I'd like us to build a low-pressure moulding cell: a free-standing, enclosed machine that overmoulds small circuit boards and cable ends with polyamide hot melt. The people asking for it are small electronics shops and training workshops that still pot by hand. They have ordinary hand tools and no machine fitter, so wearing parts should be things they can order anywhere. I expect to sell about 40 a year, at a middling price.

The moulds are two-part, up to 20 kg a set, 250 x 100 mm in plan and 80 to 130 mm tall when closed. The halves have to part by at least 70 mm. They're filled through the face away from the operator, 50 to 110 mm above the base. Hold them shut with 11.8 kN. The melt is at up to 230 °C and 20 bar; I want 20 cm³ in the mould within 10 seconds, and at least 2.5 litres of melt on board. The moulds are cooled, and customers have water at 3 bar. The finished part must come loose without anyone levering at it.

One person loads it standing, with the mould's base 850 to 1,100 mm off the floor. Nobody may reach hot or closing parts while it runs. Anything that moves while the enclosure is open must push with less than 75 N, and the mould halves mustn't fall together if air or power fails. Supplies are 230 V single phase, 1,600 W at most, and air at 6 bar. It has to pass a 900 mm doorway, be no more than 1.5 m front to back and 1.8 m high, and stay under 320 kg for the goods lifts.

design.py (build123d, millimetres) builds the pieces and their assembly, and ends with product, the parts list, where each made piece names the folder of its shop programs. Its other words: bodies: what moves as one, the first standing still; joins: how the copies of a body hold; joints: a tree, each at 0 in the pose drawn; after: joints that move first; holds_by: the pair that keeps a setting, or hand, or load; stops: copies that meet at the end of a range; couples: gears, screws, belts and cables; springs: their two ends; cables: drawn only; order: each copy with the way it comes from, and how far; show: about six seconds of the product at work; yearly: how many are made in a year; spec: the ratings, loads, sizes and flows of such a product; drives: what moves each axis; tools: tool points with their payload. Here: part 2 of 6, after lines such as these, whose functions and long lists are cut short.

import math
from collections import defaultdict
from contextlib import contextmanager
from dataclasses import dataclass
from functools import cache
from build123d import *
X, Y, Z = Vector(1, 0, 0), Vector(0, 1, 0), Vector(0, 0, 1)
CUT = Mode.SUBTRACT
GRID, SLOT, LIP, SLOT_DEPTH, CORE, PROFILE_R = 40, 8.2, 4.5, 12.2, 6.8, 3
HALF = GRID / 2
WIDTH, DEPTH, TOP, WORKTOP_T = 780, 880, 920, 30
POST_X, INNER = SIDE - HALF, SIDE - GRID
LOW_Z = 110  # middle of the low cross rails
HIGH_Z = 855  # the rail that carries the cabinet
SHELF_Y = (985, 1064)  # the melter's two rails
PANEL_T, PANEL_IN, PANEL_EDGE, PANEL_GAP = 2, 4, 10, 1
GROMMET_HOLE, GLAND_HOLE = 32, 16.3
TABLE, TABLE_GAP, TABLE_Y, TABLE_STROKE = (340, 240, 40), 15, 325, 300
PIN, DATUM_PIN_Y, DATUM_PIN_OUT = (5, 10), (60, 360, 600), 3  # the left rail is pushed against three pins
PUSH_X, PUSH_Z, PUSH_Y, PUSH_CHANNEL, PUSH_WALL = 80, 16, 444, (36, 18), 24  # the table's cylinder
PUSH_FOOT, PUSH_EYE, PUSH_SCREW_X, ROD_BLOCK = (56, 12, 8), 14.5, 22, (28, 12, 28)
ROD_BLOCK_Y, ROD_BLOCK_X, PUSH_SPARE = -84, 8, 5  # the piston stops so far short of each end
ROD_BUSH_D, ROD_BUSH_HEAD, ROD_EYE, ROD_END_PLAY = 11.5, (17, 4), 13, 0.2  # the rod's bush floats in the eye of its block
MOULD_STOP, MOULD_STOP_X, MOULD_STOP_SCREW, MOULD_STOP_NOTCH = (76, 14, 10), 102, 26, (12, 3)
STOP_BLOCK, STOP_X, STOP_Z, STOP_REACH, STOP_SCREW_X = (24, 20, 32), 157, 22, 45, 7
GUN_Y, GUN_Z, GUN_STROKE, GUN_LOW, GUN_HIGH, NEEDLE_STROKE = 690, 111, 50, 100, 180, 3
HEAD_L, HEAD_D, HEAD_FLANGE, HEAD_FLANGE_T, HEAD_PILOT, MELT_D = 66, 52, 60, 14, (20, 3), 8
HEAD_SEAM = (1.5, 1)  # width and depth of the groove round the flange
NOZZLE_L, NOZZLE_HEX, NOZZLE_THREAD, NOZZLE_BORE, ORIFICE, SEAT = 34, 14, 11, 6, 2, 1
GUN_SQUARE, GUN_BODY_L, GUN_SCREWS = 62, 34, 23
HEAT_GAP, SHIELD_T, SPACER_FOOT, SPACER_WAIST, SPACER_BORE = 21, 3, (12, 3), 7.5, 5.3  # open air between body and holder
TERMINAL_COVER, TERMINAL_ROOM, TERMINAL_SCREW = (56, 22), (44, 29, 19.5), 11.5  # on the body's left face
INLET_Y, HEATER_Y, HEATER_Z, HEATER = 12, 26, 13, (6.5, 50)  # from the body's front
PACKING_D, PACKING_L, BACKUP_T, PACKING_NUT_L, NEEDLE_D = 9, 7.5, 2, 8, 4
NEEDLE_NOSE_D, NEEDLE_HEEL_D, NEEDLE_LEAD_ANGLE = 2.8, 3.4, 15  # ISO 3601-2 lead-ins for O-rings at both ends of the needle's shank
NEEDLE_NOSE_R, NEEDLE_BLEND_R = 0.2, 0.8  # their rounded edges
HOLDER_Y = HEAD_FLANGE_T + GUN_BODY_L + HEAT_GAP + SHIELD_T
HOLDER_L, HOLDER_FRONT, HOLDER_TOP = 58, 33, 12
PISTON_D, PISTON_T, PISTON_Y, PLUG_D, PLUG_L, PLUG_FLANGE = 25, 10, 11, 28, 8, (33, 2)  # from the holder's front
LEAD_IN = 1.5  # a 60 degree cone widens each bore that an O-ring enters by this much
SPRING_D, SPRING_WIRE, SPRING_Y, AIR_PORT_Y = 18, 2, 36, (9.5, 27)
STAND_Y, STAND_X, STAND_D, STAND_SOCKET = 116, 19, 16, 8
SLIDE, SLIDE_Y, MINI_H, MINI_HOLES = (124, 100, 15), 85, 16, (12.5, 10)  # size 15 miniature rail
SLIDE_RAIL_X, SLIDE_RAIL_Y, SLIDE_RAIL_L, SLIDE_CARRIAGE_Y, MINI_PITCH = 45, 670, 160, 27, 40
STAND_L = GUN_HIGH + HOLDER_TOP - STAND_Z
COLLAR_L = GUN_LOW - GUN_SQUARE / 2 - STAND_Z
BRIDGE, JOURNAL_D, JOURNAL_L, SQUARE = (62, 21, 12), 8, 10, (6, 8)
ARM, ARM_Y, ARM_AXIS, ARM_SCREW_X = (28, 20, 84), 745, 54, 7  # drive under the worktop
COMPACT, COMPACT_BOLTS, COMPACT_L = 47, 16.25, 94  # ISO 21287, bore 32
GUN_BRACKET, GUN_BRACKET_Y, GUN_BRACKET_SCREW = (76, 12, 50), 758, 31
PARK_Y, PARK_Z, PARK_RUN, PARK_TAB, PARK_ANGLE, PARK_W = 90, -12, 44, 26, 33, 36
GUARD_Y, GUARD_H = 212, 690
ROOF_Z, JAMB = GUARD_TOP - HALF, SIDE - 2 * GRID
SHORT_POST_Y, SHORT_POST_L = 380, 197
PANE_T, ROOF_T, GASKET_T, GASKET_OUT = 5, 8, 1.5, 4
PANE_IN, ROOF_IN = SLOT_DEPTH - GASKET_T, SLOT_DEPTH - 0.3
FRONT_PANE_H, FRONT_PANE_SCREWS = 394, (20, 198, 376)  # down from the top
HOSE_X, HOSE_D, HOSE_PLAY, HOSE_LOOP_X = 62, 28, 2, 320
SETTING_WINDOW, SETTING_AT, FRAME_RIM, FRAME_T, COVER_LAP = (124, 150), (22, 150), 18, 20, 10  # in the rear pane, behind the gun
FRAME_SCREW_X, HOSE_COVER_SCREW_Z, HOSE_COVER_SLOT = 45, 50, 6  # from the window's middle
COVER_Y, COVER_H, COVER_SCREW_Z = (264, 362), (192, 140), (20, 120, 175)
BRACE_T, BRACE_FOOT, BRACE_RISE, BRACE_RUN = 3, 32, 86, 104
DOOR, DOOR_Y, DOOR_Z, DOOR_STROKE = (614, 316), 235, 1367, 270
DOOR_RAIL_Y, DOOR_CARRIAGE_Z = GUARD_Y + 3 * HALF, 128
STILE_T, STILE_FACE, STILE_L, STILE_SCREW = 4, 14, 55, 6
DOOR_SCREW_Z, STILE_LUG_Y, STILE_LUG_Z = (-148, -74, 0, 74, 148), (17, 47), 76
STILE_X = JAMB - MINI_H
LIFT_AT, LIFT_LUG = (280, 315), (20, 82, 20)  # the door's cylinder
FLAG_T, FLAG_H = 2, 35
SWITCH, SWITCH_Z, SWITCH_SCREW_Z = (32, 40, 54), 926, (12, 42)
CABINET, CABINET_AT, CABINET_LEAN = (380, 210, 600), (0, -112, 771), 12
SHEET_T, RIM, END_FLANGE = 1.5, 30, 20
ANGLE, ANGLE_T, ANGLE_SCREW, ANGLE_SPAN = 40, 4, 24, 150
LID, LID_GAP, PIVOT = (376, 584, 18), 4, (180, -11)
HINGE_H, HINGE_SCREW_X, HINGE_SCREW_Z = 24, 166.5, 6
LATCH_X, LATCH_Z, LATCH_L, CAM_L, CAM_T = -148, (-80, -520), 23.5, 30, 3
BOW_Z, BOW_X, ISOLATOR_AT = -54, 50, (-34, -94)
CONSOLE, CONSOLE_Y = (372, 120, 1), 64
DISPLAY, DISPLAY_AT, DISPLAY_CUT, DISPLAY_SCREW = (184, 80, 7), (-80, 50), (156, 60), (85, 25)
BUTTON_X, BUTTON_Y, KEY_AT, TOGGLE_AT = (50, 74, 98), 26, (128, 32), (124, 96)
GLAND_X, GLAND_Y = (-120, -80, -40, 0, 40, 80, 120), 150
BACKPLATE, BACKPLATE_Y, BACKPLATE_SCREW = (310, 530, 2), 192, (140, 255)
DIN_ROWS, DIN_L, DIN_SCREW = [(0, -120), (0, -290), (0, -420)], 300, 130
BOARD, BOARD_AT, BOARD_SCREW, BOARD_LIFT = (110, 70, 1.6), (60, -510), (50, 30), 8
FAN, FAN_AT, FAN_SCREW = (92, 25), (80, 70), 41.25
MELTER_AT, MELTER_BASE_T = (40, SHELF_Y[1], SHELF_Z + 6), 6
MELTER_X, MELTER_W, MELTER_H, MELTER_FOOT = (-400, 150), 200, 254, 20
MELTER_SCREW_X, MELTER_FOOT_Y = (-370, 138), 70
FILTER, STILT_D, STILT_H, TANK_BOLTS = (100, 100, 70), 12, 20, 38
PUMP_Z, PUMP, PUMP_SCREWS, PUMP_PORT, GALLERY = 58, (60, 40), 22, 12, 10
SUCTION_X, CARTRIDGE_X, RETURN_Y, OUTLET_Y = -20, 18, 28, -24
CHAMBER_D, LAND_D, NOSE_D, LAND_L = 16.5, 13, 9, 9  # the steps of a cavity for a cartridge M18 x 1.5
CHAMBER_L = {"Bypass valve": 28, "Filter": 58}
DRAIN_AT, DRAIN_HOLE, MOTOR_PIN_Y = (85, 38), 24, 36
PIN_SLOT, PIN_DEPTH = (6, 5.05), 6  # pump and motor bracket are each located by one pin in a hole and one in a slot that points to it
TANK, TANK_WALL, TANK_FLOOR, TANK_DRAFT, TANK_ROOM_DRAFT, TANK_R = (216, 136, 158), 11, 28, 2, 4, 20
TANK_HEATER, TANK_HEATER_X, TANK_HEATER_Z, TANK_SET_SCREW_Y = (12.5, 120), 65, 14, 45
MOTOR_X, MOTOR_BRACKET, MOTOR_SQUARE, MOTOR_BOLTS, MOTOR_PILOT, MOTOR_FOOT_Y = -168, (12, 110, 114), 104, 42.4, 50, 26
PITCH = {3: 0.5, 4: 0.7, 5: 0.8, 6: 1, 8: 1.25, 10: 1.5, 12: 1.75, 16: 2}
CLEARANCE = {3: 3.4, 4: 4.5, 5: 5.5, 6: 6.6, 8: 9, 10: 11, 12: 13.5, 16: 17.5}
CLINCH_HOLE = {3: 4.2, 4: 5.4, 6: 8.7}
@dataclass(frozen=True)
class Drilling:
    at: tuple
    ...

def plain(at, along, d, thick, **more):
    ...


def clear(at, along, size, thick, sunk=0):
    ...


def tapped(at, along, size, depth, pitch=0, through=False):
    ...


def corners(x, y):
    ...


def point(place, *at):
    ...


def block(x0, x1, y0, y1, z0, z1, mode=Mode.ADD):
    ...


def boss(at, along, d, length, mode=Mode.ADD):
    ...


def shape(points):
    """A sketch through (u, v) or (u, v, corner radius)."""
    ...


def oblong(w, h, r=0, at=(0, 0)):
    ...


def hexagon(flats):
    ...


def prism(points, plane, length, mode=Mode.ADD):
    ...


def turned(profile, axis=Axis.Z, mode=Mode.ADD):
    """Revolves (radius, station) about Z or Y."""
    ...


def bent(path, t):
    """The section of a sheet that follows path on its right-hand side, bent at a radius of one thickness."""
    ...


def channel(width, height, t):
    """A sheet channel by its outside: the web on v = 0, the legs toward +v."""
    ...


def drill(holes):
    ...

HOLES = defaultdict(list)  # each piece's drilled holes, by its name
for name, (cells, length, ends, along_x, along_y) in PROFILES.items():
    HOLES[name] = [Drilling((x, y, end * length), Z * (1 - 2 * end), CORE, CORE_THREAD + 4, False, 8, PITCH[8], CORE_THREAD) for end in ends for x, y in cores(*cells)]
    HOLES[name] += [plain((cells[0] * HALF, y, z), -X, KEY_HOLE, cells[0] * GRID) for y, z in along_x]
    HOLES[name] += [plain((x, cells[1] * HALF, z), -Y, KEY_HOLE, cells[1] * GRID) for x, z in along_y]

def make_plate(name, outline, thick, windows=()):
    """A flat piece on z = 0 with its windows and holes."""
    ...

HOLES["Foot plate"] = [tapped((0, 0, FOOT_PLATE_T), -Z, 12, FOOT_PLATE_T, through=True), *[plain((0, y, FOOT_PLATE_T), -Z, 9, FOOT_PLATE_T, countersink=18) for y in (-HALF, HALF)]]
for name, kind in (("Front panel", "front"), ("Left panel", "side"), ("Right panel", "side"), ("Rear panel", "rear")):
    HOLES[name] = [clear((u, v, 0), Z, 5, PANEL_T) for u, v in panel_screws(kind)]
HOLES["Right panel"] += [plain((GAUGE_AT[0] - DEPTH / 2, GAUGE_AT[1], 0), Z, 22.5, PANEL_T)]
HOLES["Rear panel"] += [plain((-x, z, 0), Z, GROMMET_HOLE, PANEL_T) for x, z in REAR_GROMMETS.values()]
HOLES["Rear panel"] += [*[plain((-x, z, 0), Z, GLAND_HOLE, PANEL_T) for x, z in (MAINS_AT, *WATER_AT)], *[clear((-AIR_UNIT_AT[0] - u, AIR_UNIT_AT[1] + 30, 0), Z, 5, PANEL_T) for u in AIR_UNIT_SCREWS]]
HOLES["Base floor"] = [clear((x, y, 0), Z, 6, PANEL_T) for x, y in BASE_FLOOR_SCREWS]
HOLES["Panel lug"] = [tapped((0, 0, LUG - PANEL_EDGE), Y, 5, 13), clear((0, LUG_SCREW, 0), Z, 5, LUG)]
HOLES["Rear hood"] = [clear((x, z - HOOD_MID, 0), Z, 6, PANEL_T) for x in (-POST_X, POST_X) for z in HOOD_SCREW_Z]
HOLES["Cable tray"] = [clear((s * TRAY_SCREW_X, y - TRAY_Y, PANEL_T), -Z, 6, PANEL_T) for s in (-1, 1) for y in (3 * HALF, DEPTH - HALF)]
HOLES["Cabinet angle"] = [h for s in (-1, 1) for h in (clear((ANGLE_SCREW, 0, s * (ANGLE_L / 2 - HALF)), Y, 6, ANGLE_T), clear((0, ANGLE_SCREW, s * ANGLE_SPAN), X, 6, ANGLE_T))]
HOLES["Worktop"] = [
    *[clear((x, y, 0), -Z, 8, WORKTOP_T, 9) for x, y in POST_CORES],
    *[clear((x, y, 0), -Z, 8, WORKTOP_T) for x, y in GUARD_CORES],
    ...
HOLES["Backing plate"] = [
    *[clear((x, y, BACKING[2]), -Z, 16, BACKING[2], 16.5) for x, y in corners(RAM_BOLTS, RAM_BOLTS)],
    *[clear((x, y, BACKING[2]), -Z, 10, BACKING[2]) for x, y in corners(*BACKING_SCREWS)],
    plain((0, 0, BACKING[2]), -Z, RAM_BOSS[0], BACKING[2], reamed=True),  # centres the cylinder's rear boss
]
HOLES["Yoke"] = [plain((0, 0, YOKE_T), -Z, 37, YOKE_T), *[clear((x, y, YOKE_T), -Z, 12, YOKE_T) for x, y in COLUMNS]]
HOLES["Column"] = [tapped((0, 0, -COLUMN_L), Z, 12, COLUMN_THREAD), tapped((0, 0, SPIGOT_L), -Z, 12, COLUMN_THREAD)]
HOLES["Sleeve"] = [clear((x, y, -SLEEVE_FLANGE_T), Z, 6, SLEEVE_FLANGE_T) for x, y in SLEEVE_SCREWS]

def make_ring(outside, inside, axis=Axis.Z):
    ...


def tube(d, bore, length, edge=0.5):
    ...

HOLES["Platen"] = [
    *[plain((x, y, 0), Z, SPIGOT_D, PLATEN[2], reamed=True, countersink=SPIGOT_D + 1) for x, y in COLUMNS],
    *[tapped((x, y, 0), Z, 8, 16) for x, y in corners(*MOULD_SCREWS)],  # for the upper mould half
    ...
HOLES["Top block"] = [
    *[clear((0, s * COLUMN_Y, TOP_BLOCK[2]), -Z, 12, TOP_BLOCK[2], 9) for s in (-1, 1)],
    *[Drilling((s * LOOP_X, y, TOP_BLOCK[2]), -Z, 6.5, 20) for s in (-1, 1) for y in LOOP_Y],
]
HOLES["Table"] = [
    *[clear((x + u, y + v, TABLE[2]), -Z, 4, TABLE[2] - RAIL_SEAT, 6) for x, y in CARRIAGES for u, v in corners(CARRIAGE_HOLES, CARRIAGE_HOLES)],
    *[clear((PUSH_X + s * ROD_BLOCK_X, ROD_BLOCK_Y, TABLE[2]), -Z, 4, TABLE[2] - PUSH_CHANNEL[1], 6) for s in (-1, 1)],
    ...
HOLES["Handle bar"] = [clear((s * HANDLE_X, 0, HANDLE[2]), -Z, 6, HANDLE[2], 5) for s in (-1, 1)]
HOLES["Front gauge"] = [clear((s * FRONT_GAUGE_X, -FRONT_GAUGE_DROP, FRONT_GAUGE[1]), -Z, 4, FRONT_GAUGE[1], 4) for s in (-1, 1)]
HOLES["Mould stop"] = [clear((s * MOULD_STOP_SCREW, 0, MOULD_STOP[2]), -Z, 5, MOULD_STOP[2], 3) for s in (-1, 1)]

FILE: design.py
def make_mould_stop():
    with BuildPart() as stop:
        add(make_plate("Mould stop", oblong(*MOULD_STOP[:2], 1), MOULD_STOP[2]))
        prism(oblong(MOULD_STOP_NOTCH[0], MOULD_STOP[1], 0, (MOULD_STOP_SCREW, 0)), Plane.XY.offset(MOULD_STOP[2]), -MOULD_STOP_NOTCH[1], CUT)
    return stop.part


# Blocks with a bore along the travel lie on their backs: y is their height, z their length.
HOLES["Stop block"] = [tapped((0, STOP_Z, STOP_BLOCK[1]), -Z, 12, STOP_BLOCK[1], 1, True), *[tapped((s * STOP_SCREW_X, 0, STOP_BLOCK[1] / 2), Y, 4, 12) for s in (-1, 1)]]


def make_stop_block():
    return make_plate("Stop block", oblong(STOP_BLOCK[0], STOP_BLOCK[2], 1, (0, STOP_BLOCK[2] / 2)), STOP_BLOCK[1])


HOLES["Cylinder foot"] = [plain((0, PUSH_Z, PUSH_FOOT[1]), -Z, 22.5, PUSH_FOOT[1]), *[clear((s * PUSH_SCREW_X, 0, PUSH_FOOT[1] / 2), Y, 5, PUSH_FOOT[2]) for s in (-1, 1)]]


def make_cylinder_foot():
    half = [(PUSH_FOOT[0] / 2, 0), (PUSH_FOOT[0] / 2, PUSH_FOOT[2]), (PUSH_EYE, PUSH_FOOT[2], 3), (PUSH_EYE, 2 * PUSH_Z - 1, 6)]
    return make_plate("Cylinder foot", half + [(-p[0], *p[1:]) for p in half[::-1]], PUSH_FOOT[1])


ROD_BLOCK_TOP = TABLE_GAP + PUSH_CHANNEL[1] - PUSH_Z
HOLES["Rod block"] = [plain((0, 0, ROD_BLOCK[1]), -Z, ROD_EYE, ROD_BLOCK[1]), *[tapped((s * ROD_BLOCK_X, ROD_BLOCK_TOP, ROD_BLOCK[1] / 2), -Y, 4, 10.5) for s in (-1, 1)]]


def make_rod_block():
    return make_plate("Rod block", oblong(ROD_BLOCK[0], ROD_BLOCK[2], 1, (0, ROD_BLOCK_TOP - ROD_BLOCK[2] / 2)), ROD_BLOCK[1])


ROD_BUSH_L = ROD_BLOCK[1] + ROD_END_PLAY
HOLES["Rod bush"] = [tapped((0, 0, ROD_BUSH_L), -Z, 8, ROD_BUSH_L + ROD_BUSH_HEAD[1], through=True)]


def make_rod_bush():
    """Locked on the piston rod by nut and washer, it pushes and pulls the table and passes no side load to the rod."""
    with BuildPart() as bush:
        prism(hexagon(ROD_BUSH_HEAD[0]), Plane.XY, -ROD_BUSH_HEAD[1])
        boss((0, 0, 0), Z, ROD_BUSH_D, ROD_BUSH_L)
        drill(HOLES["Rod bush"])
    return bush.part


# ---------------------------------------------------------------- gun slide and stand
SLIDE_CARRIAGES = corners(SLIDE_RAIL_X, SLIDE_CARRIAGE_Y)
SLIDE_STAND_Y, SLIDE_ARM_Y = STAND_Y - SLIDE_Y, ARM_Y - GUN_Y - SLIDE_Y
HOLES["Gun slide"] = [
    *[clear((x + u, y + v, SLIDE[2]), -Z, 3, SLIDE[2], 6.5) for x, y in SLIDE_CARRIAGES for u, v in corners(*MINI_HOLES)],
    *[clear((s * ARM_SCREW_X, SLIDE_ARM_Y, SLIDE[2]), -Z, 6, SLIDE[2], 6.5) for s in (-1, 1)],
    *[clear((s * STAND_X, SLIDE_STAND_Y, SLIDE[2]), -Z, 8, SLIDE[2]) for s in (-1, 1)],
    plain((0, SLIDE_STAND_Y, SLIDE[2]), -Z, JOURNAL_D, SLIDE[2], reamed=True, countersink=JOURNAL_D + 1),
    *[Drilling((s * STAND_X, SLIDE_STAND_Y, SLIDE[2]), -Z, STAND_D, STAND_SOCKET, reamed=True, countersink=STAND_D + 1) for s in (-1, 1)],
]


def make_gun_slide():
    return make_plate("Gun slide", oblong(*SLIDE[:2], 4), SLIDE[2])


HOLES["Gun arm"] = [clear((0, -MINI_H - ARM_AXIS, ARM[1]), -Z, 8, ARM[1]), *[tapped((s * ARM_SCREW_X, 0, ARM[1] / 2), -Y, 6, 14) for s in (-1, 1)]]


def make_gun_arm():
    return make_plate("Gun arm", oblong(ARM[0], ARM[2], 1, (0, -ARM[2] / 2)), ARM[1])


BRACKET_AXIS = WORKTOP_T - ARM_AXIS
HOLES["Gun bracket"] = [
    plain((0, BRACKET_AXIS, GUN_BRACKET[1]), -Z, 14, GUN_BRACKET[1]),
    *[clear((x, BRACKET_AXIS + y, GUN_BRACKET[1]), -Z, 6, GUN_BRACKET[1], 6.5) for x, y in corners(COMPACT_BOLTS, COMPACT_BOLTS)],
    *[clear((s * GUN_BRACKET_SCREW, 0, GUN_BRACKET[1] / 2), -Y, 6, GUN_BRACKET[2]) for s in (-1, 1)],
]


def make_gun_bracket():
    return make_plate("Gun bracket", oblong(GUN_BRACKET[0], GUN_BRACKET[2], 1, (0, -GUN_BRACKET[2] / 2)), GUN_BRACKET[1])


HOLES["Stand rod"] = [tapped((0, 0, -STAND_SOCKET), Z, 8, 18), tapped((0, 0, STAND_L), -Z, 8, 18)]
STAND_R = STAND_D / 2 - 0.025
STAND_PROFILE = [(0, -STAND_SOCKET), (STAND_R - 0.5, -STAND_SOCKET), (STAND_R, 0.5 - STAND_SOCKET), (STAND_R, STAND_L - 0.5), (STAND_R - 0.5, STAND_L), (0, STAND_L)]


def make_stand_rod():
    with BuildPart() as rod:
        turned(STAND_PROFILE)
        drill(HOLES["Stand rod"])
    return rod.part


JOURNAL_R, SPINDLE_TOP = JOURNAL_D / 2 - 0.03, STAND_L + BRIDGE[2] + 1 + SQUARE[1]
SPINDLE_NECK, SPINDLE_END = COLLAR_L + 3, STAND_L - 0.2
SPINDLE_PROFILE = [(0, -JOURNAL_L), (JOURNAL_R - 0.5, -JOURNAL_L), (JOURNAL_R, 0.5 - JOURNAL_L), (JOURNAL_R, 0), (7, 0), (7, COLLAR_L), (4, COLLAR_L), (4, SPINDLE_NECK), (5, SPINDLE_NECK),
                   (5, SPINDLE_END - 1), (JOURNAL_R, SPINDLE_END), (JOURNAL_R, SPINDLE_TOP - 0.5), (JOURNAL_R - 0.5, SPINDLE_TOP), (0, SPINDLE_TOP)]


def make_height_screw():
    with BuildPart() as screw:
        turned(SPINDLE_PROFILE)
        for s in (-1, 1):
            block(s * SQUARE[0] / 2, s * JOURNAL_D, -JOURNAL_D, JOURNAL_D, SPINDLE_TOP - SQUARE[1], SPINDLE_TOP, CUT)  # spanner flats
    return screw.part


HOLES["Bridge"] = [*[clear((s * STAND_X, 0, BRIDGE[2]), -Z, 8, BRIDGE[2]) for s in (-1, 1)], plain((0, 0, BRIDGE[2]), -Z, JOURNAL_D, BRIDGE[2], reamed=True, countersink=JOURNAL_D + 1)]


def make_bridge():
    return make_plate("Bridge", oblong(*BRIDGE[:2], 3), BRIDGE[2])


# ---------------------------------------------------------------- gun: z points to the nozzle, y is up
GUN_BOLTS = corners(GUN_SCREWS, GUN_SCREWS)
PILOT_R, HEAD_BACK = HEAD_PILOT[0] / 2 - 0.025, -HEAD_FLANGE_T - HEAD_PILOT[1] + 0.1
HEAD_FRONT = [(11, HEAD_L), (12, HEAD_L - 1), (12, 58), (20, 50), (20, 40), (23, 38), (23, 32), (HEAD_D / 2, 28), (HEAD_D / 2, 0)]
HEAD_REAR = [(PILOT_R - 0.5, HEAD_BACK), (PILOT_R, HEAD_BACK + 0.5), (PILOT_R, -HEAD_FLANGE_T)]
HEAD_OUTLINE, SEAM_OUTLINE = [oblong(HEAD_FLANGE - 2 * inset, HEAD_FLANGE - 2 * inset, 7 - inset) for inset in (0, HEAD_SEAM[1])]
SENSOR_AT = (0, -HEAD_FLANGE / 2, -HEAD_FLANGE_T / 2)
HOLES["Gun head"] = [
    Drilling((0, 0, HEAD_L), -Z, 11, NOZZLE_THREAD + 6, False, 12, 1, NOZZLE_THREAD + 2),
    plain((0, 0, HEAD_L), -Z, MELT_D, HEAD_L - HEAD_BACK),
    *[clear((x, y, -HEAD_FLANGE_T), Z, 5, HEAD_FLANGE_T) for x, y in GUN_BOLTS],
    tapped(SENSOR_AT, Y, 6, 10),
]


def make_gun_head():
    with BuildPart() as head:
        turned([(0, HEAD_L), *HEAD_FRONT, *HEAD_REAR[::-1], (0, HEAD_BACK)])
        extrude(shape(HEAD_OUTLINE), amount=HEAD_FLANGE_T, dir=-Z)
        extrude(Pos(0, 0, (HEAD_SEAM[0] - HEAD_FLANGE_T) / 2) * (shape(HEAD_OUTLINE) - shape(SEAM_OUTLINE)), amount=HEAD_SEAM[0], dir=-Z, mode=CUT)
        drill(HOLES["Gun head"])
    return head.part


SEAT_SLOPE = math.tan(math.radians(31))  # the cone of a 118 degree drill
SEAT_Z = NOZZLE_L - SEAT
NOZZLE_FRONT = [(2.5, NOZZLE_L), (5, NOZZLE_L - 3), (5, 9)]
NOZZLE_REAR = [(5.3, -NOZZLE_THREAD), (6, 0.7 - NOZZLE_THREAD), (6, -2), (5.3, -2), (5.3, 0)]
NOZZLE_IN = [(ORIFICE / 2, NOZZLE_L), (ORIFICE / 2, SEAT_Z - SEAT_SLOPE * ORIFICE / 2), (NOZZLE_BORE / 2, SEAT_Z - SEAT_SLOPE * NOZZLE_BORE / 2), (NOZZLE_BORE / 2, -NOZZLE_THREAD)]


def make_nozzle():
    """Of plated brass, which carries the head's heat to the tip; the needle shuts just behind the orifice."""
    with BuildPart() as nozzle:
        prism(hexagon(NOZZLE_HEX), Plane.XY, NOZZLE_FRONT[-1][1])
        turned([(0, NOZZLE_L), *NOZZLE_FRONT, *NOZZLE_REAR[::-1], (0, -NOZZLE_THREAD)])
        turned([(0, NOZZLE_L), *NOZZLE_IN, (0, -NOZZLE_THREAD)], mode=CUT)
    return nozzle.part


NEEDLE_L, NEEDLE_R, NEEDLE_THREAD = HOLDER_Y + PISTON_Y + HEAD_L + SEAT_Z, NEEDLE_D / 2, 6
NEEDLE_NOSE_Z, LEAD_SLOPE = NEEDLE_L - NEEDLE_NOSE_D / 2 * SEAT_SLOPE, math.tan(math.radians(NEEDLE_LEAD_ANGLE))
NEEDLE_TIP = [(0.5, NEEDLE_L - 0.5 * SEAT_SLOPE), (NEEDLE_NOSE_D / 2, NEEDLE_NOSE_Z, NEEDLE_NOSE_R), (NEEDLE_R, NEEDLE_NOSE_Z - (NEEDLE_R - NEEDLE_NOSE_D / 2) / LEAD_SLOPE, NEEDLE_BLEND_R)]
NEEDLE_HEEL = [(NEEDLE_HEEL_D / 2, 0), (NEEDLE_R, (NEEDLE_R - NEEDLE_HEEL_D / 2) / LEAD_SLOPE, NEEDLE_BLEND_R)]
NEEDLE_TAIL = [(1.1, -NEEDLE_THREAD), (1.5, 0.4 - NEEDLE_THREAD), (1.5, -1), (1.15, -1), (1.15, 0), *NEEDLE_HEEL]


def make_needle():
    with BuildPart() as needle:
        turned([(0, NEEDLE_TIP[0][1]), *NEEDLE_TIP, *NEEDLE_TAIL[::-1], (0, -NEEDLE_THREAD)])
    return needle.part


PACKING_FLOOR = GUN_BODY_L - PACKING_NUT_L - PACKING_L
GUN_CUT_OUT, GUN_EARTH = (-GUN_SQUARE / 2, 0, GUN_BODY_L / 2), (-GUN_SQUARE / 2, -14, 25)
HOLES["Gun body"] = [
    Drilling((0, 0, GUN_BODY_L), -Z, HEAD_PILOT[0], HEAD_PILOT[1], reamed=True),
    Drilling((0, 0, GUN_BODY_L), -Z, 16, HEAD_PILOT[1] + 1.4, reamed=True),
    Drilling((0, 0, GUN_BODY_L), -Z, MELT_D, INLET_Y + 3, reamed=True),
    plain((0, 0, GUN_BODY_L), -Z, NEEDLE_D + 0.3, GUN_BODY_L),
    *[clear((x, y, GUN_BODY_L), -Z, 5, GUN_BODY_L) for x, y in GUN_BOLTS],
    Drilling((0, 0, 0), Z, PACKING_D, GUN_BODY_L - PACKING_FLOOR, False, 10, 1, PACKING_NUT_L + 1.5, reamed=True),
    tapped(GUN_CUT_OUT, X, 6, 10),
    tapped(GUN_EARTH, X, 4, 8),
    *[tapped((-GUN_SQUARE / 2, 0, GUN_BODY_L / 2 + s * TERMINAL_SCREW), X, 3, 9) for s in (-1, 1)],
    tapped((GUN_SQUARE / 2, 0, GUN_BODY_L - INLET_Y), -X, 12, 12, 1.5),
    Drilling((GUN_SQUARE / 2, 0, GUN_BODY_L - INLET_Y), -X, 5, GUN_SQUARE / 2 - 2),
    *[Drilling((-GUN_SQUARE / 2, s * HEATER_Z, GUN_BODY_L - HEATER_Y), X, HEATER[0] + 0.05, HEATER[1] + 2) for s in (-1, 1)],
    *[Drilling((0, s * GUN_SQUARE / 2, GUN_BODY_L - HEATER_Y), Y * -s, 3.3, GUN_SQUARE / 2 - HEATER_Z + 0.5, False, 4, PITCH[4], GUN_SQUARE / 2 - HEATER_Z - 1) for s in (-1, 1)],
]


def make_gun_body():
    return make_plate("Gun body", oblong(GUN_SQUARE, GUN_SQUARE, 2), GUN_BODY_L)


# The cover's open face lies on z = 0; y is up.
CORD_AT = (0, -TERMINAL_COVER[0] / 2, 10)
HOLES["Terminal cover"] = [*[clear((s * TERMINAL_SCREW, 0, TERMINAL_COVER[1]), -Z, 3, TERMINAL_COVER[1] - TERMINAL_ROOM[2]) for s in (-1, 1)],
                           tapped(CORD_AT, Y, 12, (TERMINAL_COVER[0] - TERMINAL_ROOM[0]) / 2, 1.5, True)]
TERMINAL_POCKET = oblong(TERMINAL_ROOM[1], TERMINAL_ROOM[0], 4.5)


def make_terminal_cover():
    """Shuts in the heaters' leads, the cut-out and the earth screw."""
    with BuildPart() as cover:
        prism(oblong(GUN_BODY_L, TERMINAL_COVER[0], 3), Plane.XY, TERMINAL_COVER[1])
        prism(TERMINAL_POCKET, Plane.XY, TERMINAL_ROOM[2], CUT)
        drill(HOLES["Terminal cover"])
    return cover.part


BACKUP = tube(PACKING_D - 0.1, NEEDLE_D + 0.1, BACKUP_T, 0.3)


def make_backup_ring():
    return make_ring(*BACKUP)


PACKING_NUT_OUT = [(4.4, PACKING_NUT_L), (5, PACKING_NUT_L - 0.6), (5, 0)]
PACKING_NUT_IN = [(NEEDLE_R + 0.15, PACKING_NUT_L), (NEEDLE_R + 0.15, 0)]
PACKING_SLOT = 1.5


def make_packing_nut():
    with BuildPart() as nut:
        turned(PACKING_NUT_OUT + PACKING_NUT_IN[::-1])
        block(-6, 6, -PACKING_SLOT / 2, PACKING_SLOT / 2, 0, PACKING_SLOT, CUT)
    return nut.part


HOLES["Heat shield"] = [clear((0, 0, SHIELD_T), -Z, NEEDLE_D, SHIELD_T), *[clear((x, y, SHIELD_T), -Z, 5, SHIELD_T) for x, y in GUN_BOLTS]]


def make_heat_shield():
    """A bright plate on the holder: it throws the body's heat back, and keeps the cylinder's plug in."""
    return make_plate("Heat shield", oblong(GUN_SQUARE, GUN_SQUARE, 2), SHIELD_T)


SHIELD_SPACER_RING = tube(SPACER_FOOT[0], SPACER_BORE, HEAT_GAP, 0.2)


def make_shield_spacer():
    """A spool: wide feet for the hot aluminium, a thin waist against the heat. Melt that passes the packing drips out between the four."""
    with BuildPart() as spacer:
        add(make_ring(*SHIELD_SPACER_RING))
        turned([(r / 2, z) for r, z in ((SPACER_WAIST, SPACER_FOOT[1]), (SPACER_FOOT[0], SPACER_FOOT[1]), (SPACER_FOOT[0], HEAT_GAP - SPACER_FOOT[1]), (SPACER_WAIST, HEAT_GAP - SPACER_FOOT[1]))], mode=CUT)
    return spacer.part


SEAL_DEPTH, SEAL_GROOVE = 1.65, 2.7  # for an O-ring of cord 2
PISTON_R, PLUG_R = PISTON_D / 2 - 0.05, PLUG_D / 2 - 0.05


def seal_groove(bore, z):
    land, floor = bore / 2 - 0.05, bore / 2 - SEAL_DEPTH
    return [(land, z + SEAL_GROOVE / 2), (floor, z + SEAL_GROOVE / 2), (floor, z - SEAL_GROOVE / 2), (land, z - SEAL_GROOVE / 2)]


PLUG_SEAL, PLUG_RECESS = (PLUG_L + PLUG_FLANGE[1]) / 2 + 0.25, (6.5, 2)
PLUG_OUT = [(PLUG_R - 0.3, PLUG_L), (PLUG_R, PLUG_L - 0.3), *seal_groove(PLUG_D, PLUG_SEAL), (PLUG_R, PLUG_FLANGE[1]), (PLUG_FLANGE[0] / 2 - 0.2, PLUG_FLANGE[1]), (PLUG_FLANGE[0] / 2 - 0.2, 0)]
PLUG_IN = [(NEEDLE_R + 0.1, PLUG_L), (NEEDLE_R + 0.1, PLUG_RECESS[1]), (PLUG_RECESS[0] / 2, PLUG_RECESS[1]), (PLUG_RECESS[0] / 2, 0)]


def make_cylinder_plug():
    return make_ring(PLUG_OUT, PLUG_IN)


PISTON_OUT = [(PISTON_R - 0.5, PISTON_T), (PISTON_R, PISTON_T - 0.5), *seal_groove(PISTON_D, PISTON_T / 2), (PISTON_R, 0)]
HOLES["Piston"] = [tapped((0, 0, PISTON_T), -Z, 3, NEEDLE_THREAD + 0.5)]


def make_piston():
    with BuildPart() as piston:
        turned([(0, PISTON_T), *PISTON_OUT, (0, 0)])
        drill(HOLES["Piston"])
    return piston.part


def make_needle_spring():
    return make_ring(*[[(r, SPRING_Y - PISTON_Y - PISTON_T), (r, 0)] for r in (SPRING_D / 2, SPRING_D / 2 - SPRING_WIRE)])


HOLDER_STAND, LOCK_Y = HOLDER_Y - STAND_Y, -10
HOLDER_GUIDE, PLUG_BORE_L = GUN_SQUARE / 2 + HOLDER_TOP, PISTON_Y + 0.5
PARK_SCREWS = [(10, HOLDER_Y - PARK_Y + s * 8) for s in (-1, 1)]

HOLES["Gun holder"] = [
    Drilling((0, 0, 0), -Z, PLUG_FLANGE[0], PLUG_FLANGE[1], reamed=True),
    Drilling((0, 0, -PLUG_FLANGE[1]), -Z, PLUG_D, PLUG_BORE_L - PLUG_FLANGE[1], reamed=True, lead_in=LEAD_IN),  # the air port opens here, clear of the piston's ring
    Drilling((0, 0, -PLUG_BORE_L), -Z, PISTON_D, PISTON_Y + PISTON_T + NEEDLE_STROKE - PLUG_BORE_L, reamed=True, lead_in=LEAD_IN),
    Drilling((0, 0, 0), -Z, SPRING_D + 1, SPRING_Y, reamed=True),
    *[tapped((x, y, 0), -Z, 5, 19) for x, y in GUN_BOLTS],
    *[plain((s * STAND_X, HOLDER_TOP, HOLDER_STAND), -Y, STAND_D, HOLDER_GUIDE, reamed=True, countersink=STAND_D + 1) for s in (-1, 1)],
    Drilling((0, HOLDER_TOP, HOLDER_STAND), -Y, 8.5, HOLDER_GUIDE, True, 10, PITCH[10], HOLDER_GUIDE),
    *[h for y in AIR_PORT_Y for h in (tapped((0, GUN_SQUARE / 2, -y), -Y, 5, 7), Drilling((0, GUN_SQUARE / 2, -y), -Y, 3, GUN_SQUARE / 2 - 5))],
    Drilling((STAND_X, LOCK_Y, -HOLDER_L), Z, 5, HOLDER_L + HOLDER_STAND - 2, False, 6, PITCH[6], HOLDER_L + HOLDER_STAND - 5),
    *[tapped((-GUN_SQUARE / 2, y, z), X, 4, 9) for y, z in PARK_SCREWS],
]


def make_gun_holder():
    half = GUN_SQUARE / 2
    with BuildPart() as holder:
        prism([(-half, 0), (half, 0), (half, -HOLDER_FRONT), (HOLDER_TOP, -HOLDER_FRONT), (HOLDER_TOP, -HOLDER_L), (-half, -HOLDER_L)], Plane.YZ.offset(-half), GUN_SQUARE)
        drill(HOLES["Gun holder"])
    return holder.part


PARK_T, PARK_SLOPE = 2, Vector(-math.cos(math.radians(PARK_ANGLE)), math.sin(math.radians(PARK_ANGLE)))
PARK_AXIS = Vector(-PARK_SLOPE.Y, PARK_SLOPE.X)
PARK_KNEE = Vector(-GUN_SQUARE / 2 - PARK_RUN, PARK_Z)
PARKED = [PARK_KNEE + PARK_SLOPE * (PARK_TAB - 10) + Z * (HOLDER_Y - PARK_Y + s * 9) for s in (-1, 1)]
HOLES["Parking bracket"] = [*[clear((-GUN_SQUARE / 2, y, z), -X, 4, PARK_T) for y, z in PARK_SCREWS], *[clear(tuple(p), -PARK_AXIS, 6, PARK_T) for p in PARKED]]


def make_parking_bracket():
    """Holds the upper mould half's two water couplings while no mould is fitted."""
    tip = PARK_KNEE + PARK_SLOPE * PARK_TAB
    with BuildPart() as bracket:
        prism(bent([(-GUN_SQUARE / 2, 18), (-GUN_SQUARE / 2, PARK_Z), (PARK_KNEE.X, PARK_Z), (tip.X, tip.Y)], PARK_T), Plane.XY.offset(HOLDER_Y - PARK_Y - PARK_W / 2), PARK_W)
        drill(HOLES["Parking bracket"])
    return bracket.part


# ---------------------------------------------------------------- guard and door
HOLES["Front pane"] = [plain((x, -v, PANE_T), -Z, 7, PANE_T) for x, v in [(0, HALF), *[(s * POST_X, v) for s in (-1, 1) for v in FRONT_PANE_SCREWS]]]


def make_front_pane():
    return make_plate("Front pane", oblong(WIDTH, FRONT_PANE_H, 2, (0, -FRONT_PANE_H / 2)), PANE_T)


def side_light(out):
    """The side pane's outline over the worktop, reaching so far into the slots."""
    front, rear, low, high = GUARD_Y + 2 * GRID - out, DEPTH - 2 * GRID + out, GRID - out, GUARD_H - GRID + out
    notch_y, notch_z = SHORT_POST_Y + HALF + 3, SHORT_POST_L + GRID + 3
    if out < 0:
        return [(notch_y - 1, low), (rear, low), (rear, high), (front, high), (front, notch_z - 1), (notch_y - 1, notch_z - 1)]
    return [(notch_y, low), (rear, low), (rear, high), (front, high), (front, notch_z), (notch_y, notch_z, 5)]


def rear_light(out):
    return oblong(2 * (INNER + out), GUARD_H - 2 * GRID + 2 * out, 0, (0, GUARD_H / 2))


def make_side_pane():
    return make_plate("Side pane", side_light(PANE_IN), PANE_T)


# The window gives the setter the gun's height and locking screws. A frame brings its cover out past the rail, and the cover slides with the hose.
REAR_WINDOW = oblong(*SETTING_WINDOW, 10, SETTING_AT)
FRAME_SIZE = [side + 2 * FRAME_RIM for side in SETTING_WINDOW]
FRAME_SCREWS = [(SETTING_AT[0] + u, SETTING_AT[1] + v) for u, v in corners(FRAME_SCREW_X, (SETTING_WINDOW[1] + FRAME_RIM) / 2)]
HOSE_COVER_SCREWS = [(SETTING_AT[0] + u, SETTING_AT[1] + v) for u, v in corners((SETTING_WINDOW[0] + FRAME_RIM) / 2, HOSE_COVER_SCREW_Z)]
HOLES["Rear pane"] = [clear((x, z, PANE_T), -Z, 5, PANE_T) for x, z in FRAME_SCREWS]
HOLES["Window frame"] = [tapped((x, z, FRAME_T), -Z, 5, FRAME_T, through=True) for x, z in FRAME_SCREWS + HOSE_COVER_SCREWS]
HOLES["Hose cover"] = [plain((HOSE_X, 0, PANE_T), -Z, HOSE_D + 2 * HOSE_PLAY, PANE_T)]
HOSE_COVER_SLOTS = [oblong(HOSE_COVER_SLOT, GUN_HIGH - GUN_LOW + 5, HOSE_COVER_SLOT / 2, (x, z - (GUN_HIGH + GUN_LOW) / 2)) for x, z in HOSE_COVER_SCREWS]


def make_rear_pane():
    return make_plate("Rear pane", rear_light(PANE_IN), PANE_T, [REAR_WINDOW])


def make_window_frame():
    return make_plate("Window frame", oblong(*FRAME_SIZE, 6, SETTING_AT), FRAME_T, [REAR_WINDOW])


def make_hose_cover():
    """The hose's axis is on y = 0."""
    high = SETTING_WINDOW[1] + GUN_HIGH - GUN_LOW + 2 * COVER_LAP
    return make_plate("Hose cover", oblong(FRAME_SIZE[0], high, 6, (SETTING_AT[0], SETTING_AT[1] - (GUN_HIGH + GUN_LOW) / 2)), PANE_T, HOSE_COVER_SLOTS)


def make_roof_pane():
    """It is notched only for the posts and the braces."""
    front, rear, edge, post, brace = GUARD_Y + GRID - ROOF_IN, DEPTH - GRID + ROOF_IN, INNER + ROOF_IN, GUARD_Y + 2 * GRID + 2, GUARD_Y + 2 * GRID + BRACE_RUN
    notch = [(edge, brace - 26), (INNER - 9, brace - 26, 5), (INNER - 9, brace + 15, 5), (edge, brace + 15)]
    half = [(JAMB - 2, front), (JAMB - 2, post, 5), (edge, post), *notch, (edge, DEPTH - 2 * GRID - 2), (INNER - 3, DEPTH - 2 * GRID - 2, 5), (INNER - 3, rear)]
    return make_plate("Roof pane", half + [(-p[0], *p[1:]) for p in half[::-1]], ROOF_T)


DOOR_SCREW_X = STILE_X + STILE_SCREW
HOLES["Door pane"] = [plain((s * DOOR_SCREW_X, v, PANE_T), -Z, 5, PANE_T) for s in (-1, 1) for v in DOOR_SCREW_Z]


def make_door_pane():
    return make_plate("Door pane", oblong(DOOR[0] + 2, DOOR[1], 2), PANE_T)


HOLES["Door stile"] = [
    *[tapped((STILE_SCREW, 0, z), Y, 4, STILE_T, through=True) for z in DOOR_SCREW_Z],
    *[clear((-STILE_T, DOOR_RAIL_Y - DOOR_Y + u, s * DOOR_CARRIAGE_Z + v), X, 3, STILE_T) for s in (-1, 1) for u, v in corners(*MINI_HOLES)],
    *[tapped((-STILE_T, y, s * STILE_LUG_Z), X, 4, STILE_T, through=True) for s in (-1, 1) for y in STILE_LUG_Y],
]
STILE_SECTION = [(-STILE_FACE, 0), (STILE_FACE, 0), (STILE_FACE, STILE_T), (0, STILE_T), (0, STILE_L), (-STILE_T, STILE_L), (-STILE_T, STILE_T), (-STILE_FACE, STILE_T)]


def make_door_stile():
    with BuildPart() as stile:
        prism(STILE_SECTION, Plane.XY.offset(-DOOR[1] / 2), DOOR[1])
        drill(HOLES["Door stile"])
    return stile.part


HOLES["Door lug"] = [tapped((0, LIFT_AT[1] - DOOR_Y, LIFT_LUG[2]), -Z, 6, LIFT_LUG[2], through=True), *[clear((-LIFT_LUG[0] / 2, y, LIFT_LUG[2] / 2), X, 4, LIFT_LUG[0]) for y in STILE_LUG_Y]]


def make_door_lug():
    return make_plate("Door lug", oblong(LIFT_LUG[0], LIFT_LUG[1], 1, (0, 9 + LIFT_LUG[1] / 2)), LIFT_LUG[2])


FLAG_TIP = (STILE_X - STILE_T - INNER + SWITCH[0] / 2, SHORT_POST_Y - DOOR_Y)
HOLES["Door flag"] = [*[clear((0, y, 0), X, 4, FLAG_T) for y in STILE_LUG_Y], clear((*FLAG_TIP, -FLAG_H / 2), Z, 4, FLAG_T)]


def make_door_flag():
    """Carries the safety switch's coded magnet."""
    low, root, (x, y) = -FLAG_H / 2, STILE_L + 5, FLAG_TIP
    with BuildPart() as flag:
        prism(bent([(FLAG_T, -low), (FLAG_T, low), (-14, low)], FLAG_T), Plane.XZ.offset(-root), -20)
        prism(oblong(root, FLAG_H - 2 * FLAG_T - 2, 0, (9 + root / 2, FLAG_T + 1)), Plane.YZ, FLAG_T)
        prism([(-14, root), (-14, root + 20), (x + 9, root + 36), (x + 9, y + 9, 4), (x - 9, y + 9, 4), (x - 9, root + 20, 6)], Plane.XY.offset(low), FLAG_T)
        drill(HOLES["Door flag"])
    return flag.part


HOLES["Right brace"] = [clear((0, BRACE_RUN, 0), -X, 6, BRACE_T), clear((-HALF, 0, -BRACE_RISE + 8), Y, 6, BRACE_T)]


def make_right_brace():
    low, knee = -BRACE_RISE - 6, 18
    with BuildPart() as brace:
        prism(bent([(0, knee), (0, 0), (-BRACE_FOOT, 0)], BRACE_T), Plane.XY.offset(low), 28)
        prism([(knee, low), (BRACE_RUN + 11, -14, 6), (BRACE_RUN + 11, 11, 6), (BRACE_RUN - 6, 11, 6), (knee, low + 28)], Plane.YZ, -BRACE_T)
        drill(HOLES["Right brace"])
    return brace.part


def make_left_brace():
    with BuildPart() as brace:
        add(make_right_brace())
        mirror(about=Plane.YZ, mode=Mode.REPLACE)
    return brace.part


COVER_W, COVER_SCREW_U = COVER_Y[1] - COVER_Y[0], DOOR_RAIL_Y - COVER_Y[0]
HOLES["Side blank"] = [clear((COVER_SCREW_U, v, 0), Z, 4, PANEL_T) for v in COVER_SCREW_Z]
HOLES["Side cover"] = HOLES["Side blank"][:2]


def make_side_blank():
    return make_plate("Side blank", oblong(COVER_W, COVER_H[0], 2, (COVER_W / 2, COVER_H[0] / 2)), PANEL_T)


def make_side_cover():
    return make_plate("Side cover", oblong(COVER_W, COVER_H[1], 2, (COVER_W / 2, COVER_H[1] / 2)), PANEL_T)


# ---------------------------------------------------------------- cabinet
CABINET_PLACE = Pos(*CABINET_AT) * Rot(CABINET_LEAN, 0, 0)
CABINET_X, CABINET_D, CABINET_H = CABINET[0] / 2, CABINET[1], CABINET[2]
ANGLE_MID = (HIGH_Z + LOW_Z) / 2
CABINET_BOLTS = [point(CABINET_PLACE.inverse(), s * CABINET_X, 2 * GRID + ANGLE_SCREW, ANGLE_MID + v) for s in (-1, 1) for v in (-ANGLE_SPAN, ANGLE_SPAN)]
LID_TOP, LID_FACE = (LID[1] - CABINET_H) / 2, -LID_GAP - LID[2]
HINGE_Z = (LID_TOP - SHEET_T - HINGE_H / 2, -CABINET_H - LID_TOP + SHEET_T + HINGE_H / 2 + 0.5)
HOLES["Cabinet shell"] = [
    *[plain(tuple(p), X * -math.copysign(1, p.X), CLINCH_HOLE[6], SHEET_T) for p in CABINET_BOLTS],
    *[plain((x, CABINET_D, z - CABINET_H / 2), -Y, CLINCH_HOLE[6], SHEET_T) for x, z in corners(*BACKPLATE_SCREW)],
    *[clear((HINGE_SCREW_X, 0, z + s * HINGE_SCREW_Z), Y, 4, SHEET_T) for z in HINGE_Z for s in (-1, 1)],
]


def make_cabinet_shell():
    half = [(RIM - CABINET_X, 0), (-CABINET_X, 0), (-CABINET_X, CABINET_D)]
    with BuildPart() as shell:
        prism(bent(half + [(-x, y) for x, y in half[::-1]], SHEET_T), Plane.XY.offset(-SHEET_T), 2 * SHEET_T - CABINET_H)
        extrude([Plane.XZ.offset(-CABINET_D) * shape(oblong(5, 50, 2, (x, -45))) for x in range(-150, 151, 12)], amount=SHEET_T, dir=-Y, mode=CUT)  # vents
        drill(HOLES["Cabinet shell"])
    return shell.part


def make_cabinet_end(name, windows):
    lip, relief = CABINET_X - RIM - 0.5, 2 * SHEET_T + 1
    half = [(lip, relief), (lip + 2, relief), (lip + 2, 0), (CABINET_X, 0, 2 * SHEET_T), (CABINET_X, CABINET_D, 2 * SHEET_T)]
    with BuildPart() as end:
        prism(half + [(-p[0], *p[1:]) for p in half[::-1]], Plane.XY, -SHEET_T)
        prism(bent([(0, -END_FLANGE), (0, 0), (relief + 1, 0)], SHEET_T), Plane.YZ.offset(-lip), 2 * lip)
        extrude([shape(window) for window in windows], amount=SHEET_T, dir=-Z, mode=CUT)
        drill(HOLES[name])
    return end.part


DISPLAY_WINDOW = oblong(*DISPLAY_CUT, 2, DISPLAY_AT)
DISPLAY_SCREWS = [(DISPLAY_AT[0] + u, DISPLAY_AT[1] + v) for u, v in corners(*DISPLAY_SCREW)]
CONSOLE_HOLES = [*[(x, BUTTON_Y, 16.3) for x in BUTTON_X], (*KEY_AT, 16.3), (*TOGGLE_AT, 16.3), *[(x, y, CLEARANCE[3]) for x, y in DISPLAY_SCREWS]]
HOLES["Cabinet top"] = [plain((x, y, 0), -Z, d, SHEET_T) for x, y, d in CONSOLE_HOLES]
HOLES["Cabinet floor"] = [plain((x, GLAND_Y, 0), -Z, GLAND_HOLE, SHEET_T) for x in GLAND_X] + [clear((FAN_AT[0] + u, FAN_AT[1] + v, 0), -Z, 4, SHEET_T) for u, v in corners(FAN_SCREW, FAN_SCREW)]
HOLES["Console plate"] = [plain((x, y, 0), Z, d, CONSOLE[2]) for x, y, d in CONSOLE_HOLES]
FLOOR_VENTS = [oblong(5, 70, 2, (FAN_AT[0] + u, FAN_AT[1])) for u in range(-32, 33, 8)]


def make_cabinet_top():
    return make_cabinet_end("Cabinet top", [DISPLAY_WINDOW])


def make_cabinet_floor():
    return make_cabinet_end("Cabinet floor", FLOOR_VENTS)


def make_console_plate():
    return make_plate("Console plate", oblong(*CONSOLE[:2], 2, (0, CONSOLE_Y)), CONSOLE[2], [DISPLAY_WINDOW])


# The door's face lies on z = 0, its flanges rise along z; y is down.
HOLES["Cabinet door"] = [
    *[plain((LATCH_X, -z - CABINET_H / 2, 0), Z, 20.3, SHEET_T) for z in LATCH_Z],
    *[plain((s * BOW_X, -BOW_Z - CABINET_H / 2, 0), Z, CLINCH_HOLE[6], SHEET_T) for s in (-1, 1)],
    plain((ISOLATOR_AT[0], -ISOLATOR_AT[1] - CABINET_H / 2, 0), Z, 22.3, SHEET_T),
    *[plain((PIVOT[0], s * LID[1] / 2, PIVOT[1] - LID_FACE), Y * -s, 5.8, SHEET_T) for s in (-1, 1)],
]


def make_cabinet_door():
    w, h, corner = LID[0], LID[1], 2 * SHEET_T + 0.5
    with BuildPart() as door:
        prism(channel(w, LID[2], SHEET_T), Plane.XZ.offset(h / 2 - corner), 2 * corner - h)
        prism(channel(h, LID[2], SHEET_T), Plane.YZ.offset(corner - w / 2), w - 2 * corner)
        drill(HOLES["Cabinet door"])
    return door.part


HINGE_STOP = PIVOT[0] + PIVOT[1] + LID_GAP
HOLES["Hinge block"] = [tapped((*PIVOT, HINGE_H), -Z, 4, HINGE_H, through=True), *[tapped((HINGE_SCREW_X, 0, HINGE_H / 2 + s * HINGE_SCREW_Z), -Y, 4, 10) for s in (-1, 1)]]


def make_hinge_block():
    x, y, eye = *PIVOT, 5
    return make_plate("Hinge block", [(CABINET_X - RIM, 0), (CABINET_X - RIM, y - eye, 2), (x + eye, y - eye, 4), (x + eye, y + eye - 2, 4), (HINGE_STOP, y + eye - 2, 3), (HINGE_STOP, 0)], HINGE_H)


# The backplate's face lies on z = its thickness; y is up from the cabinet's middle.
HOLES["Backplate"] = [
    *[clear((x, y, BACKPLATE[2]), -Z, 6, BACKPLATE[2]) for x, y in corners(*BACKPLATE_SCREW)],
    *[plain((x + s * DIN_SCREW, z + CABINET_H / 2, BACKPLATE[2]), -Z, CLINCH_HOLE[4], BACKPLATE[2]) for x, z in DIN_ROWS for s in (-1, 1)],
    *[plain((BOARD_AT[0] + x, BOARD_AT[1] + CABINET_H / 2 + y, BACKPLATE[2]), -Z, CLINCH_HOLE[3], BACKPLATE[2]) for x, y in corners(*BOARD_SCREW)],
]


def make_backplate():
    return make_plate("Backplate", oblong(*BACKPLATE[:2], 4), BACKPLATE[2])


HOLES["Valve board"] = [plain((x, y, 0), Z, 3.2, BOARD[2]) for x, y in corners(*BOARD_SCREW)]


def make_valve_board():
    return make_plate("Valve board", oblong(*BOARD[:2]), BOARD[2])


# ---------------------------------------------------------------- melter
MELTER_L, MELTER_MID = MELTER_X[1] - MELTER_X[0], sum(MELTER_X) / 2
SHELF_SCREWS = [(x, y - MELTER_AT[1]) for x, y in ((MELTER_SCREW_X[0], SHELF_Y[0]), (MELTER_SCREW_X[1], SHELF_Y[0]), (MELTER_SCREW_X[1], SHELF_Y[1]))]
HOUSING_SCREWS = [(x, s * MELTER_FOOT_Y) for x in (MELTER_X[0] - MELTER_FOOT + 7, MELTER_X[1] + MELTER_FOOT - 7) for s in (-1, 1)]
TANK_SCREWS = corners(TANK_BOLTS, TANK_BOLTS)
PIN_SLOT_OUTLINE = oblong(*PIN_SLOT, PIN_SLOT[1] / 2)
HOLES["Melter base"] = [
    *[clear((x, y, MELTER_BASE_T), -Z, 6, MELTER_BASE_T) for x, y in [*SHELF_SCREWS, *TANK_SCREWS, *[(MOTOR_X + MOTOR_BRACKET[0] / 2, s * MOTOR_FOOT_Y) for s in (-1, 1)]]],
    *[tapped((x, y, MELTER_BASE_T), -Z, 4, MELTER_BASE_T, through=True) for x, y in HOUSING_SCREWS],
    plain((*DRAIN_AT, MELTER_BASE_T), -Z, DRAIN_HOLE, MELTER_BASE_T),
    *[plain((MOTOR_X + MOTOR_BRACKET[0] / 2, s * MOTOR_PIN_Y, MELTER_BASE_T), -Z, PIN[0], MELTER_BASE_T, reamed=True) for s in (-1, 1)],
]


def make_melter_base():
    return make_plate("Melter base", oblong(MELTER_L + 2 * MELTER_FOOT, MELTER_W, 4, (MELTER_MID, 0)), MELTER_BASE_T)


def make_tank_stilt():
    return make_ring(*tube(STILT_D, CLEARANCE[6], STILT_H))


FILTER_AXIS = PUMP_Z - STILT_H
PRESSURE_Z, TANK_PORTS = FILTER_AXIS - PUMP_PORT, [(SUCTION_X, 0), (SUCTION_X, RETURN_Y)]
CAVITIES = {"Bypass valve": (SUCTION_X, FILTER[1] / 2, PRESSURE_Z), "Filter": (CARTRIDGE_X, FILTER[1] / 2, PRESSURE_Z)}
OUTLET = (FILTER[0] / 2, OUTLET_Y, PRESSURE_Z)
PUMP_PIN_SLOT = Plane((-FILTER[0] / 2, -PUMP_SCREWS, FILTER_AXIS), x_dir=Y, z_dir=X)


def cavity(name, nose_y):
    """Thread and side chamber, a bored land that the cartridge's ring seals in, and the nose port beyond it."""
    (x, y, z), chamber = CAVITIES[name], CHAMBER_L[name]
    return [Drilling((x, y, z), -Y, CHAMBER_D, chamber, False, 18, 1.5, 15, flat=True), Drilling((x, y - chamber, z), -Y, LAND_D, LAND_L, reamed=True, lead_in=LEAD_IN), Drilling((x, y, z), -Y, NOSE_D, y - nose_y, flat=True)]


# The pump draws from the tank by the upper gallery and presses into the lower one. That feeds the bypass valve's nose, whose side chamber
# drains up into the tank, and the outside of the filter's screen, whose inside leads through its nose to the hose.
HOLES["Filter block"] = [
    *[clear((x, y, FILTER[2]), -Z, 6, FILTER[2]) for x, y in TANK_SCREWS],
    *[Drilling((x, y, FILTER[2]), -Z, 20, 1.5, reamed=True) for x, y in TANK_PORTS],
    Drilling((*TANK_PORTS[0], FILTER[2]), -Z, 12, FILTER[2] - FILTER_AXIS - PUMP_PORT + 6),
    Drilling((*TANK_PORTS[1], FILTER[2]), -Z, GALLERY, FILTER[2] - PRESSURE_Z),
    *[Drilling((-FILTER[0] / 2, 0, FILTER_AXIS + s * PUMP_PORT), X, 16, 1.5, reamed=True) for s in (-1, 1)],
    Drilling((-FILTER[0] / 2, 0, FILTER_AXIS + PUMP_PORT), X, GALLERY, FILTER[0] / 2 + SUCTION_X),
    Drilling((-FILTER[0] / 2, 0, PRESSURE_Z), X, GALLERY, FILTER[0] / 2 + CARTRIDGE_X),
    *[tapped((-FILTER[0] / 2, y, FILTER_AXIS + z), X, 6, 14) for y, z in corners(PUMP_SCREWS, PUMP_SCREWS)],
    Drilling((-FILTER[0] / 2, PUMP_SCREWS, FILTER_AXIS), X, PIN[0], PIN_DEPTH, reamed=True),
    Drilling(OUTLET, -X, 10.5, FILTER[0] / 2 - CARTRIDGE_X, False, 12, 1.5, 13, flat=True),
    *cavity("Bypass valve", 0),
    *cavity("Filter", OUTLET_Y - 6),
]


def make_filter_block():
    with BuildPart() as filter_block:
        add(make_plate("Filter block", oblong(*FILTER[:2], 2), FILTER[2]))
        prism(PIN_SLOT_OUTLINE, PUMP_PIN_SLOT, PIN_DEPTH, CUT)
    return filter_block.part


def tank_wall(z):
    return TANK[0] / 2 + z * math.tan(math.radians(TANK_DRAFT))


HOLES["Tank"] = [
    *[plain((x, y, 0), Z, 12, TANK_FLOOR) for x, y in TANK_PORTS],
    Drilling((*DRAIN_AT, 0), Z, 10.5, TANK_FLOOR, True, 12, 1.5, 13),
    *[tapped((x, y, 0), Z, 6, 16) for x, y in TANK_SCREWS],
    *[Drilling((s * TANK_HEATER_X, TANK_SET_SCREW_Y, 0), Z, 3.3, TANK_HEATER_Z - 1, False, 4, PITCH[4], TANK_HEATER_Z - 4) for s in (-1, 1)],
    *[Drilling((s * TANK_HEATER_X, tank_wall(TANK_HEATER_Z + 7) + (TANK[1] - TANK[0]) / 2, TANK_HEATER_Z), -Y, TANK_HEATER[0] + 0.05, TANK_HEATER[1] + 3) for s in (-1, 1)],
    *[tapped((-tank_wall(TANK_HEATER_Z + 7), y, TANK_HEATER_Z), X, 6, 12) for y in (0, -42)],
]

def tank_section(z, inset=0):
    grown = tank_wall(z) - TANK[0] / 2 - inset
    return Pos(0, 0, z) * shape(oblong(TANK[0] + 2 * grown, TANK[1] + 2 * grown, TANK_R + grown))
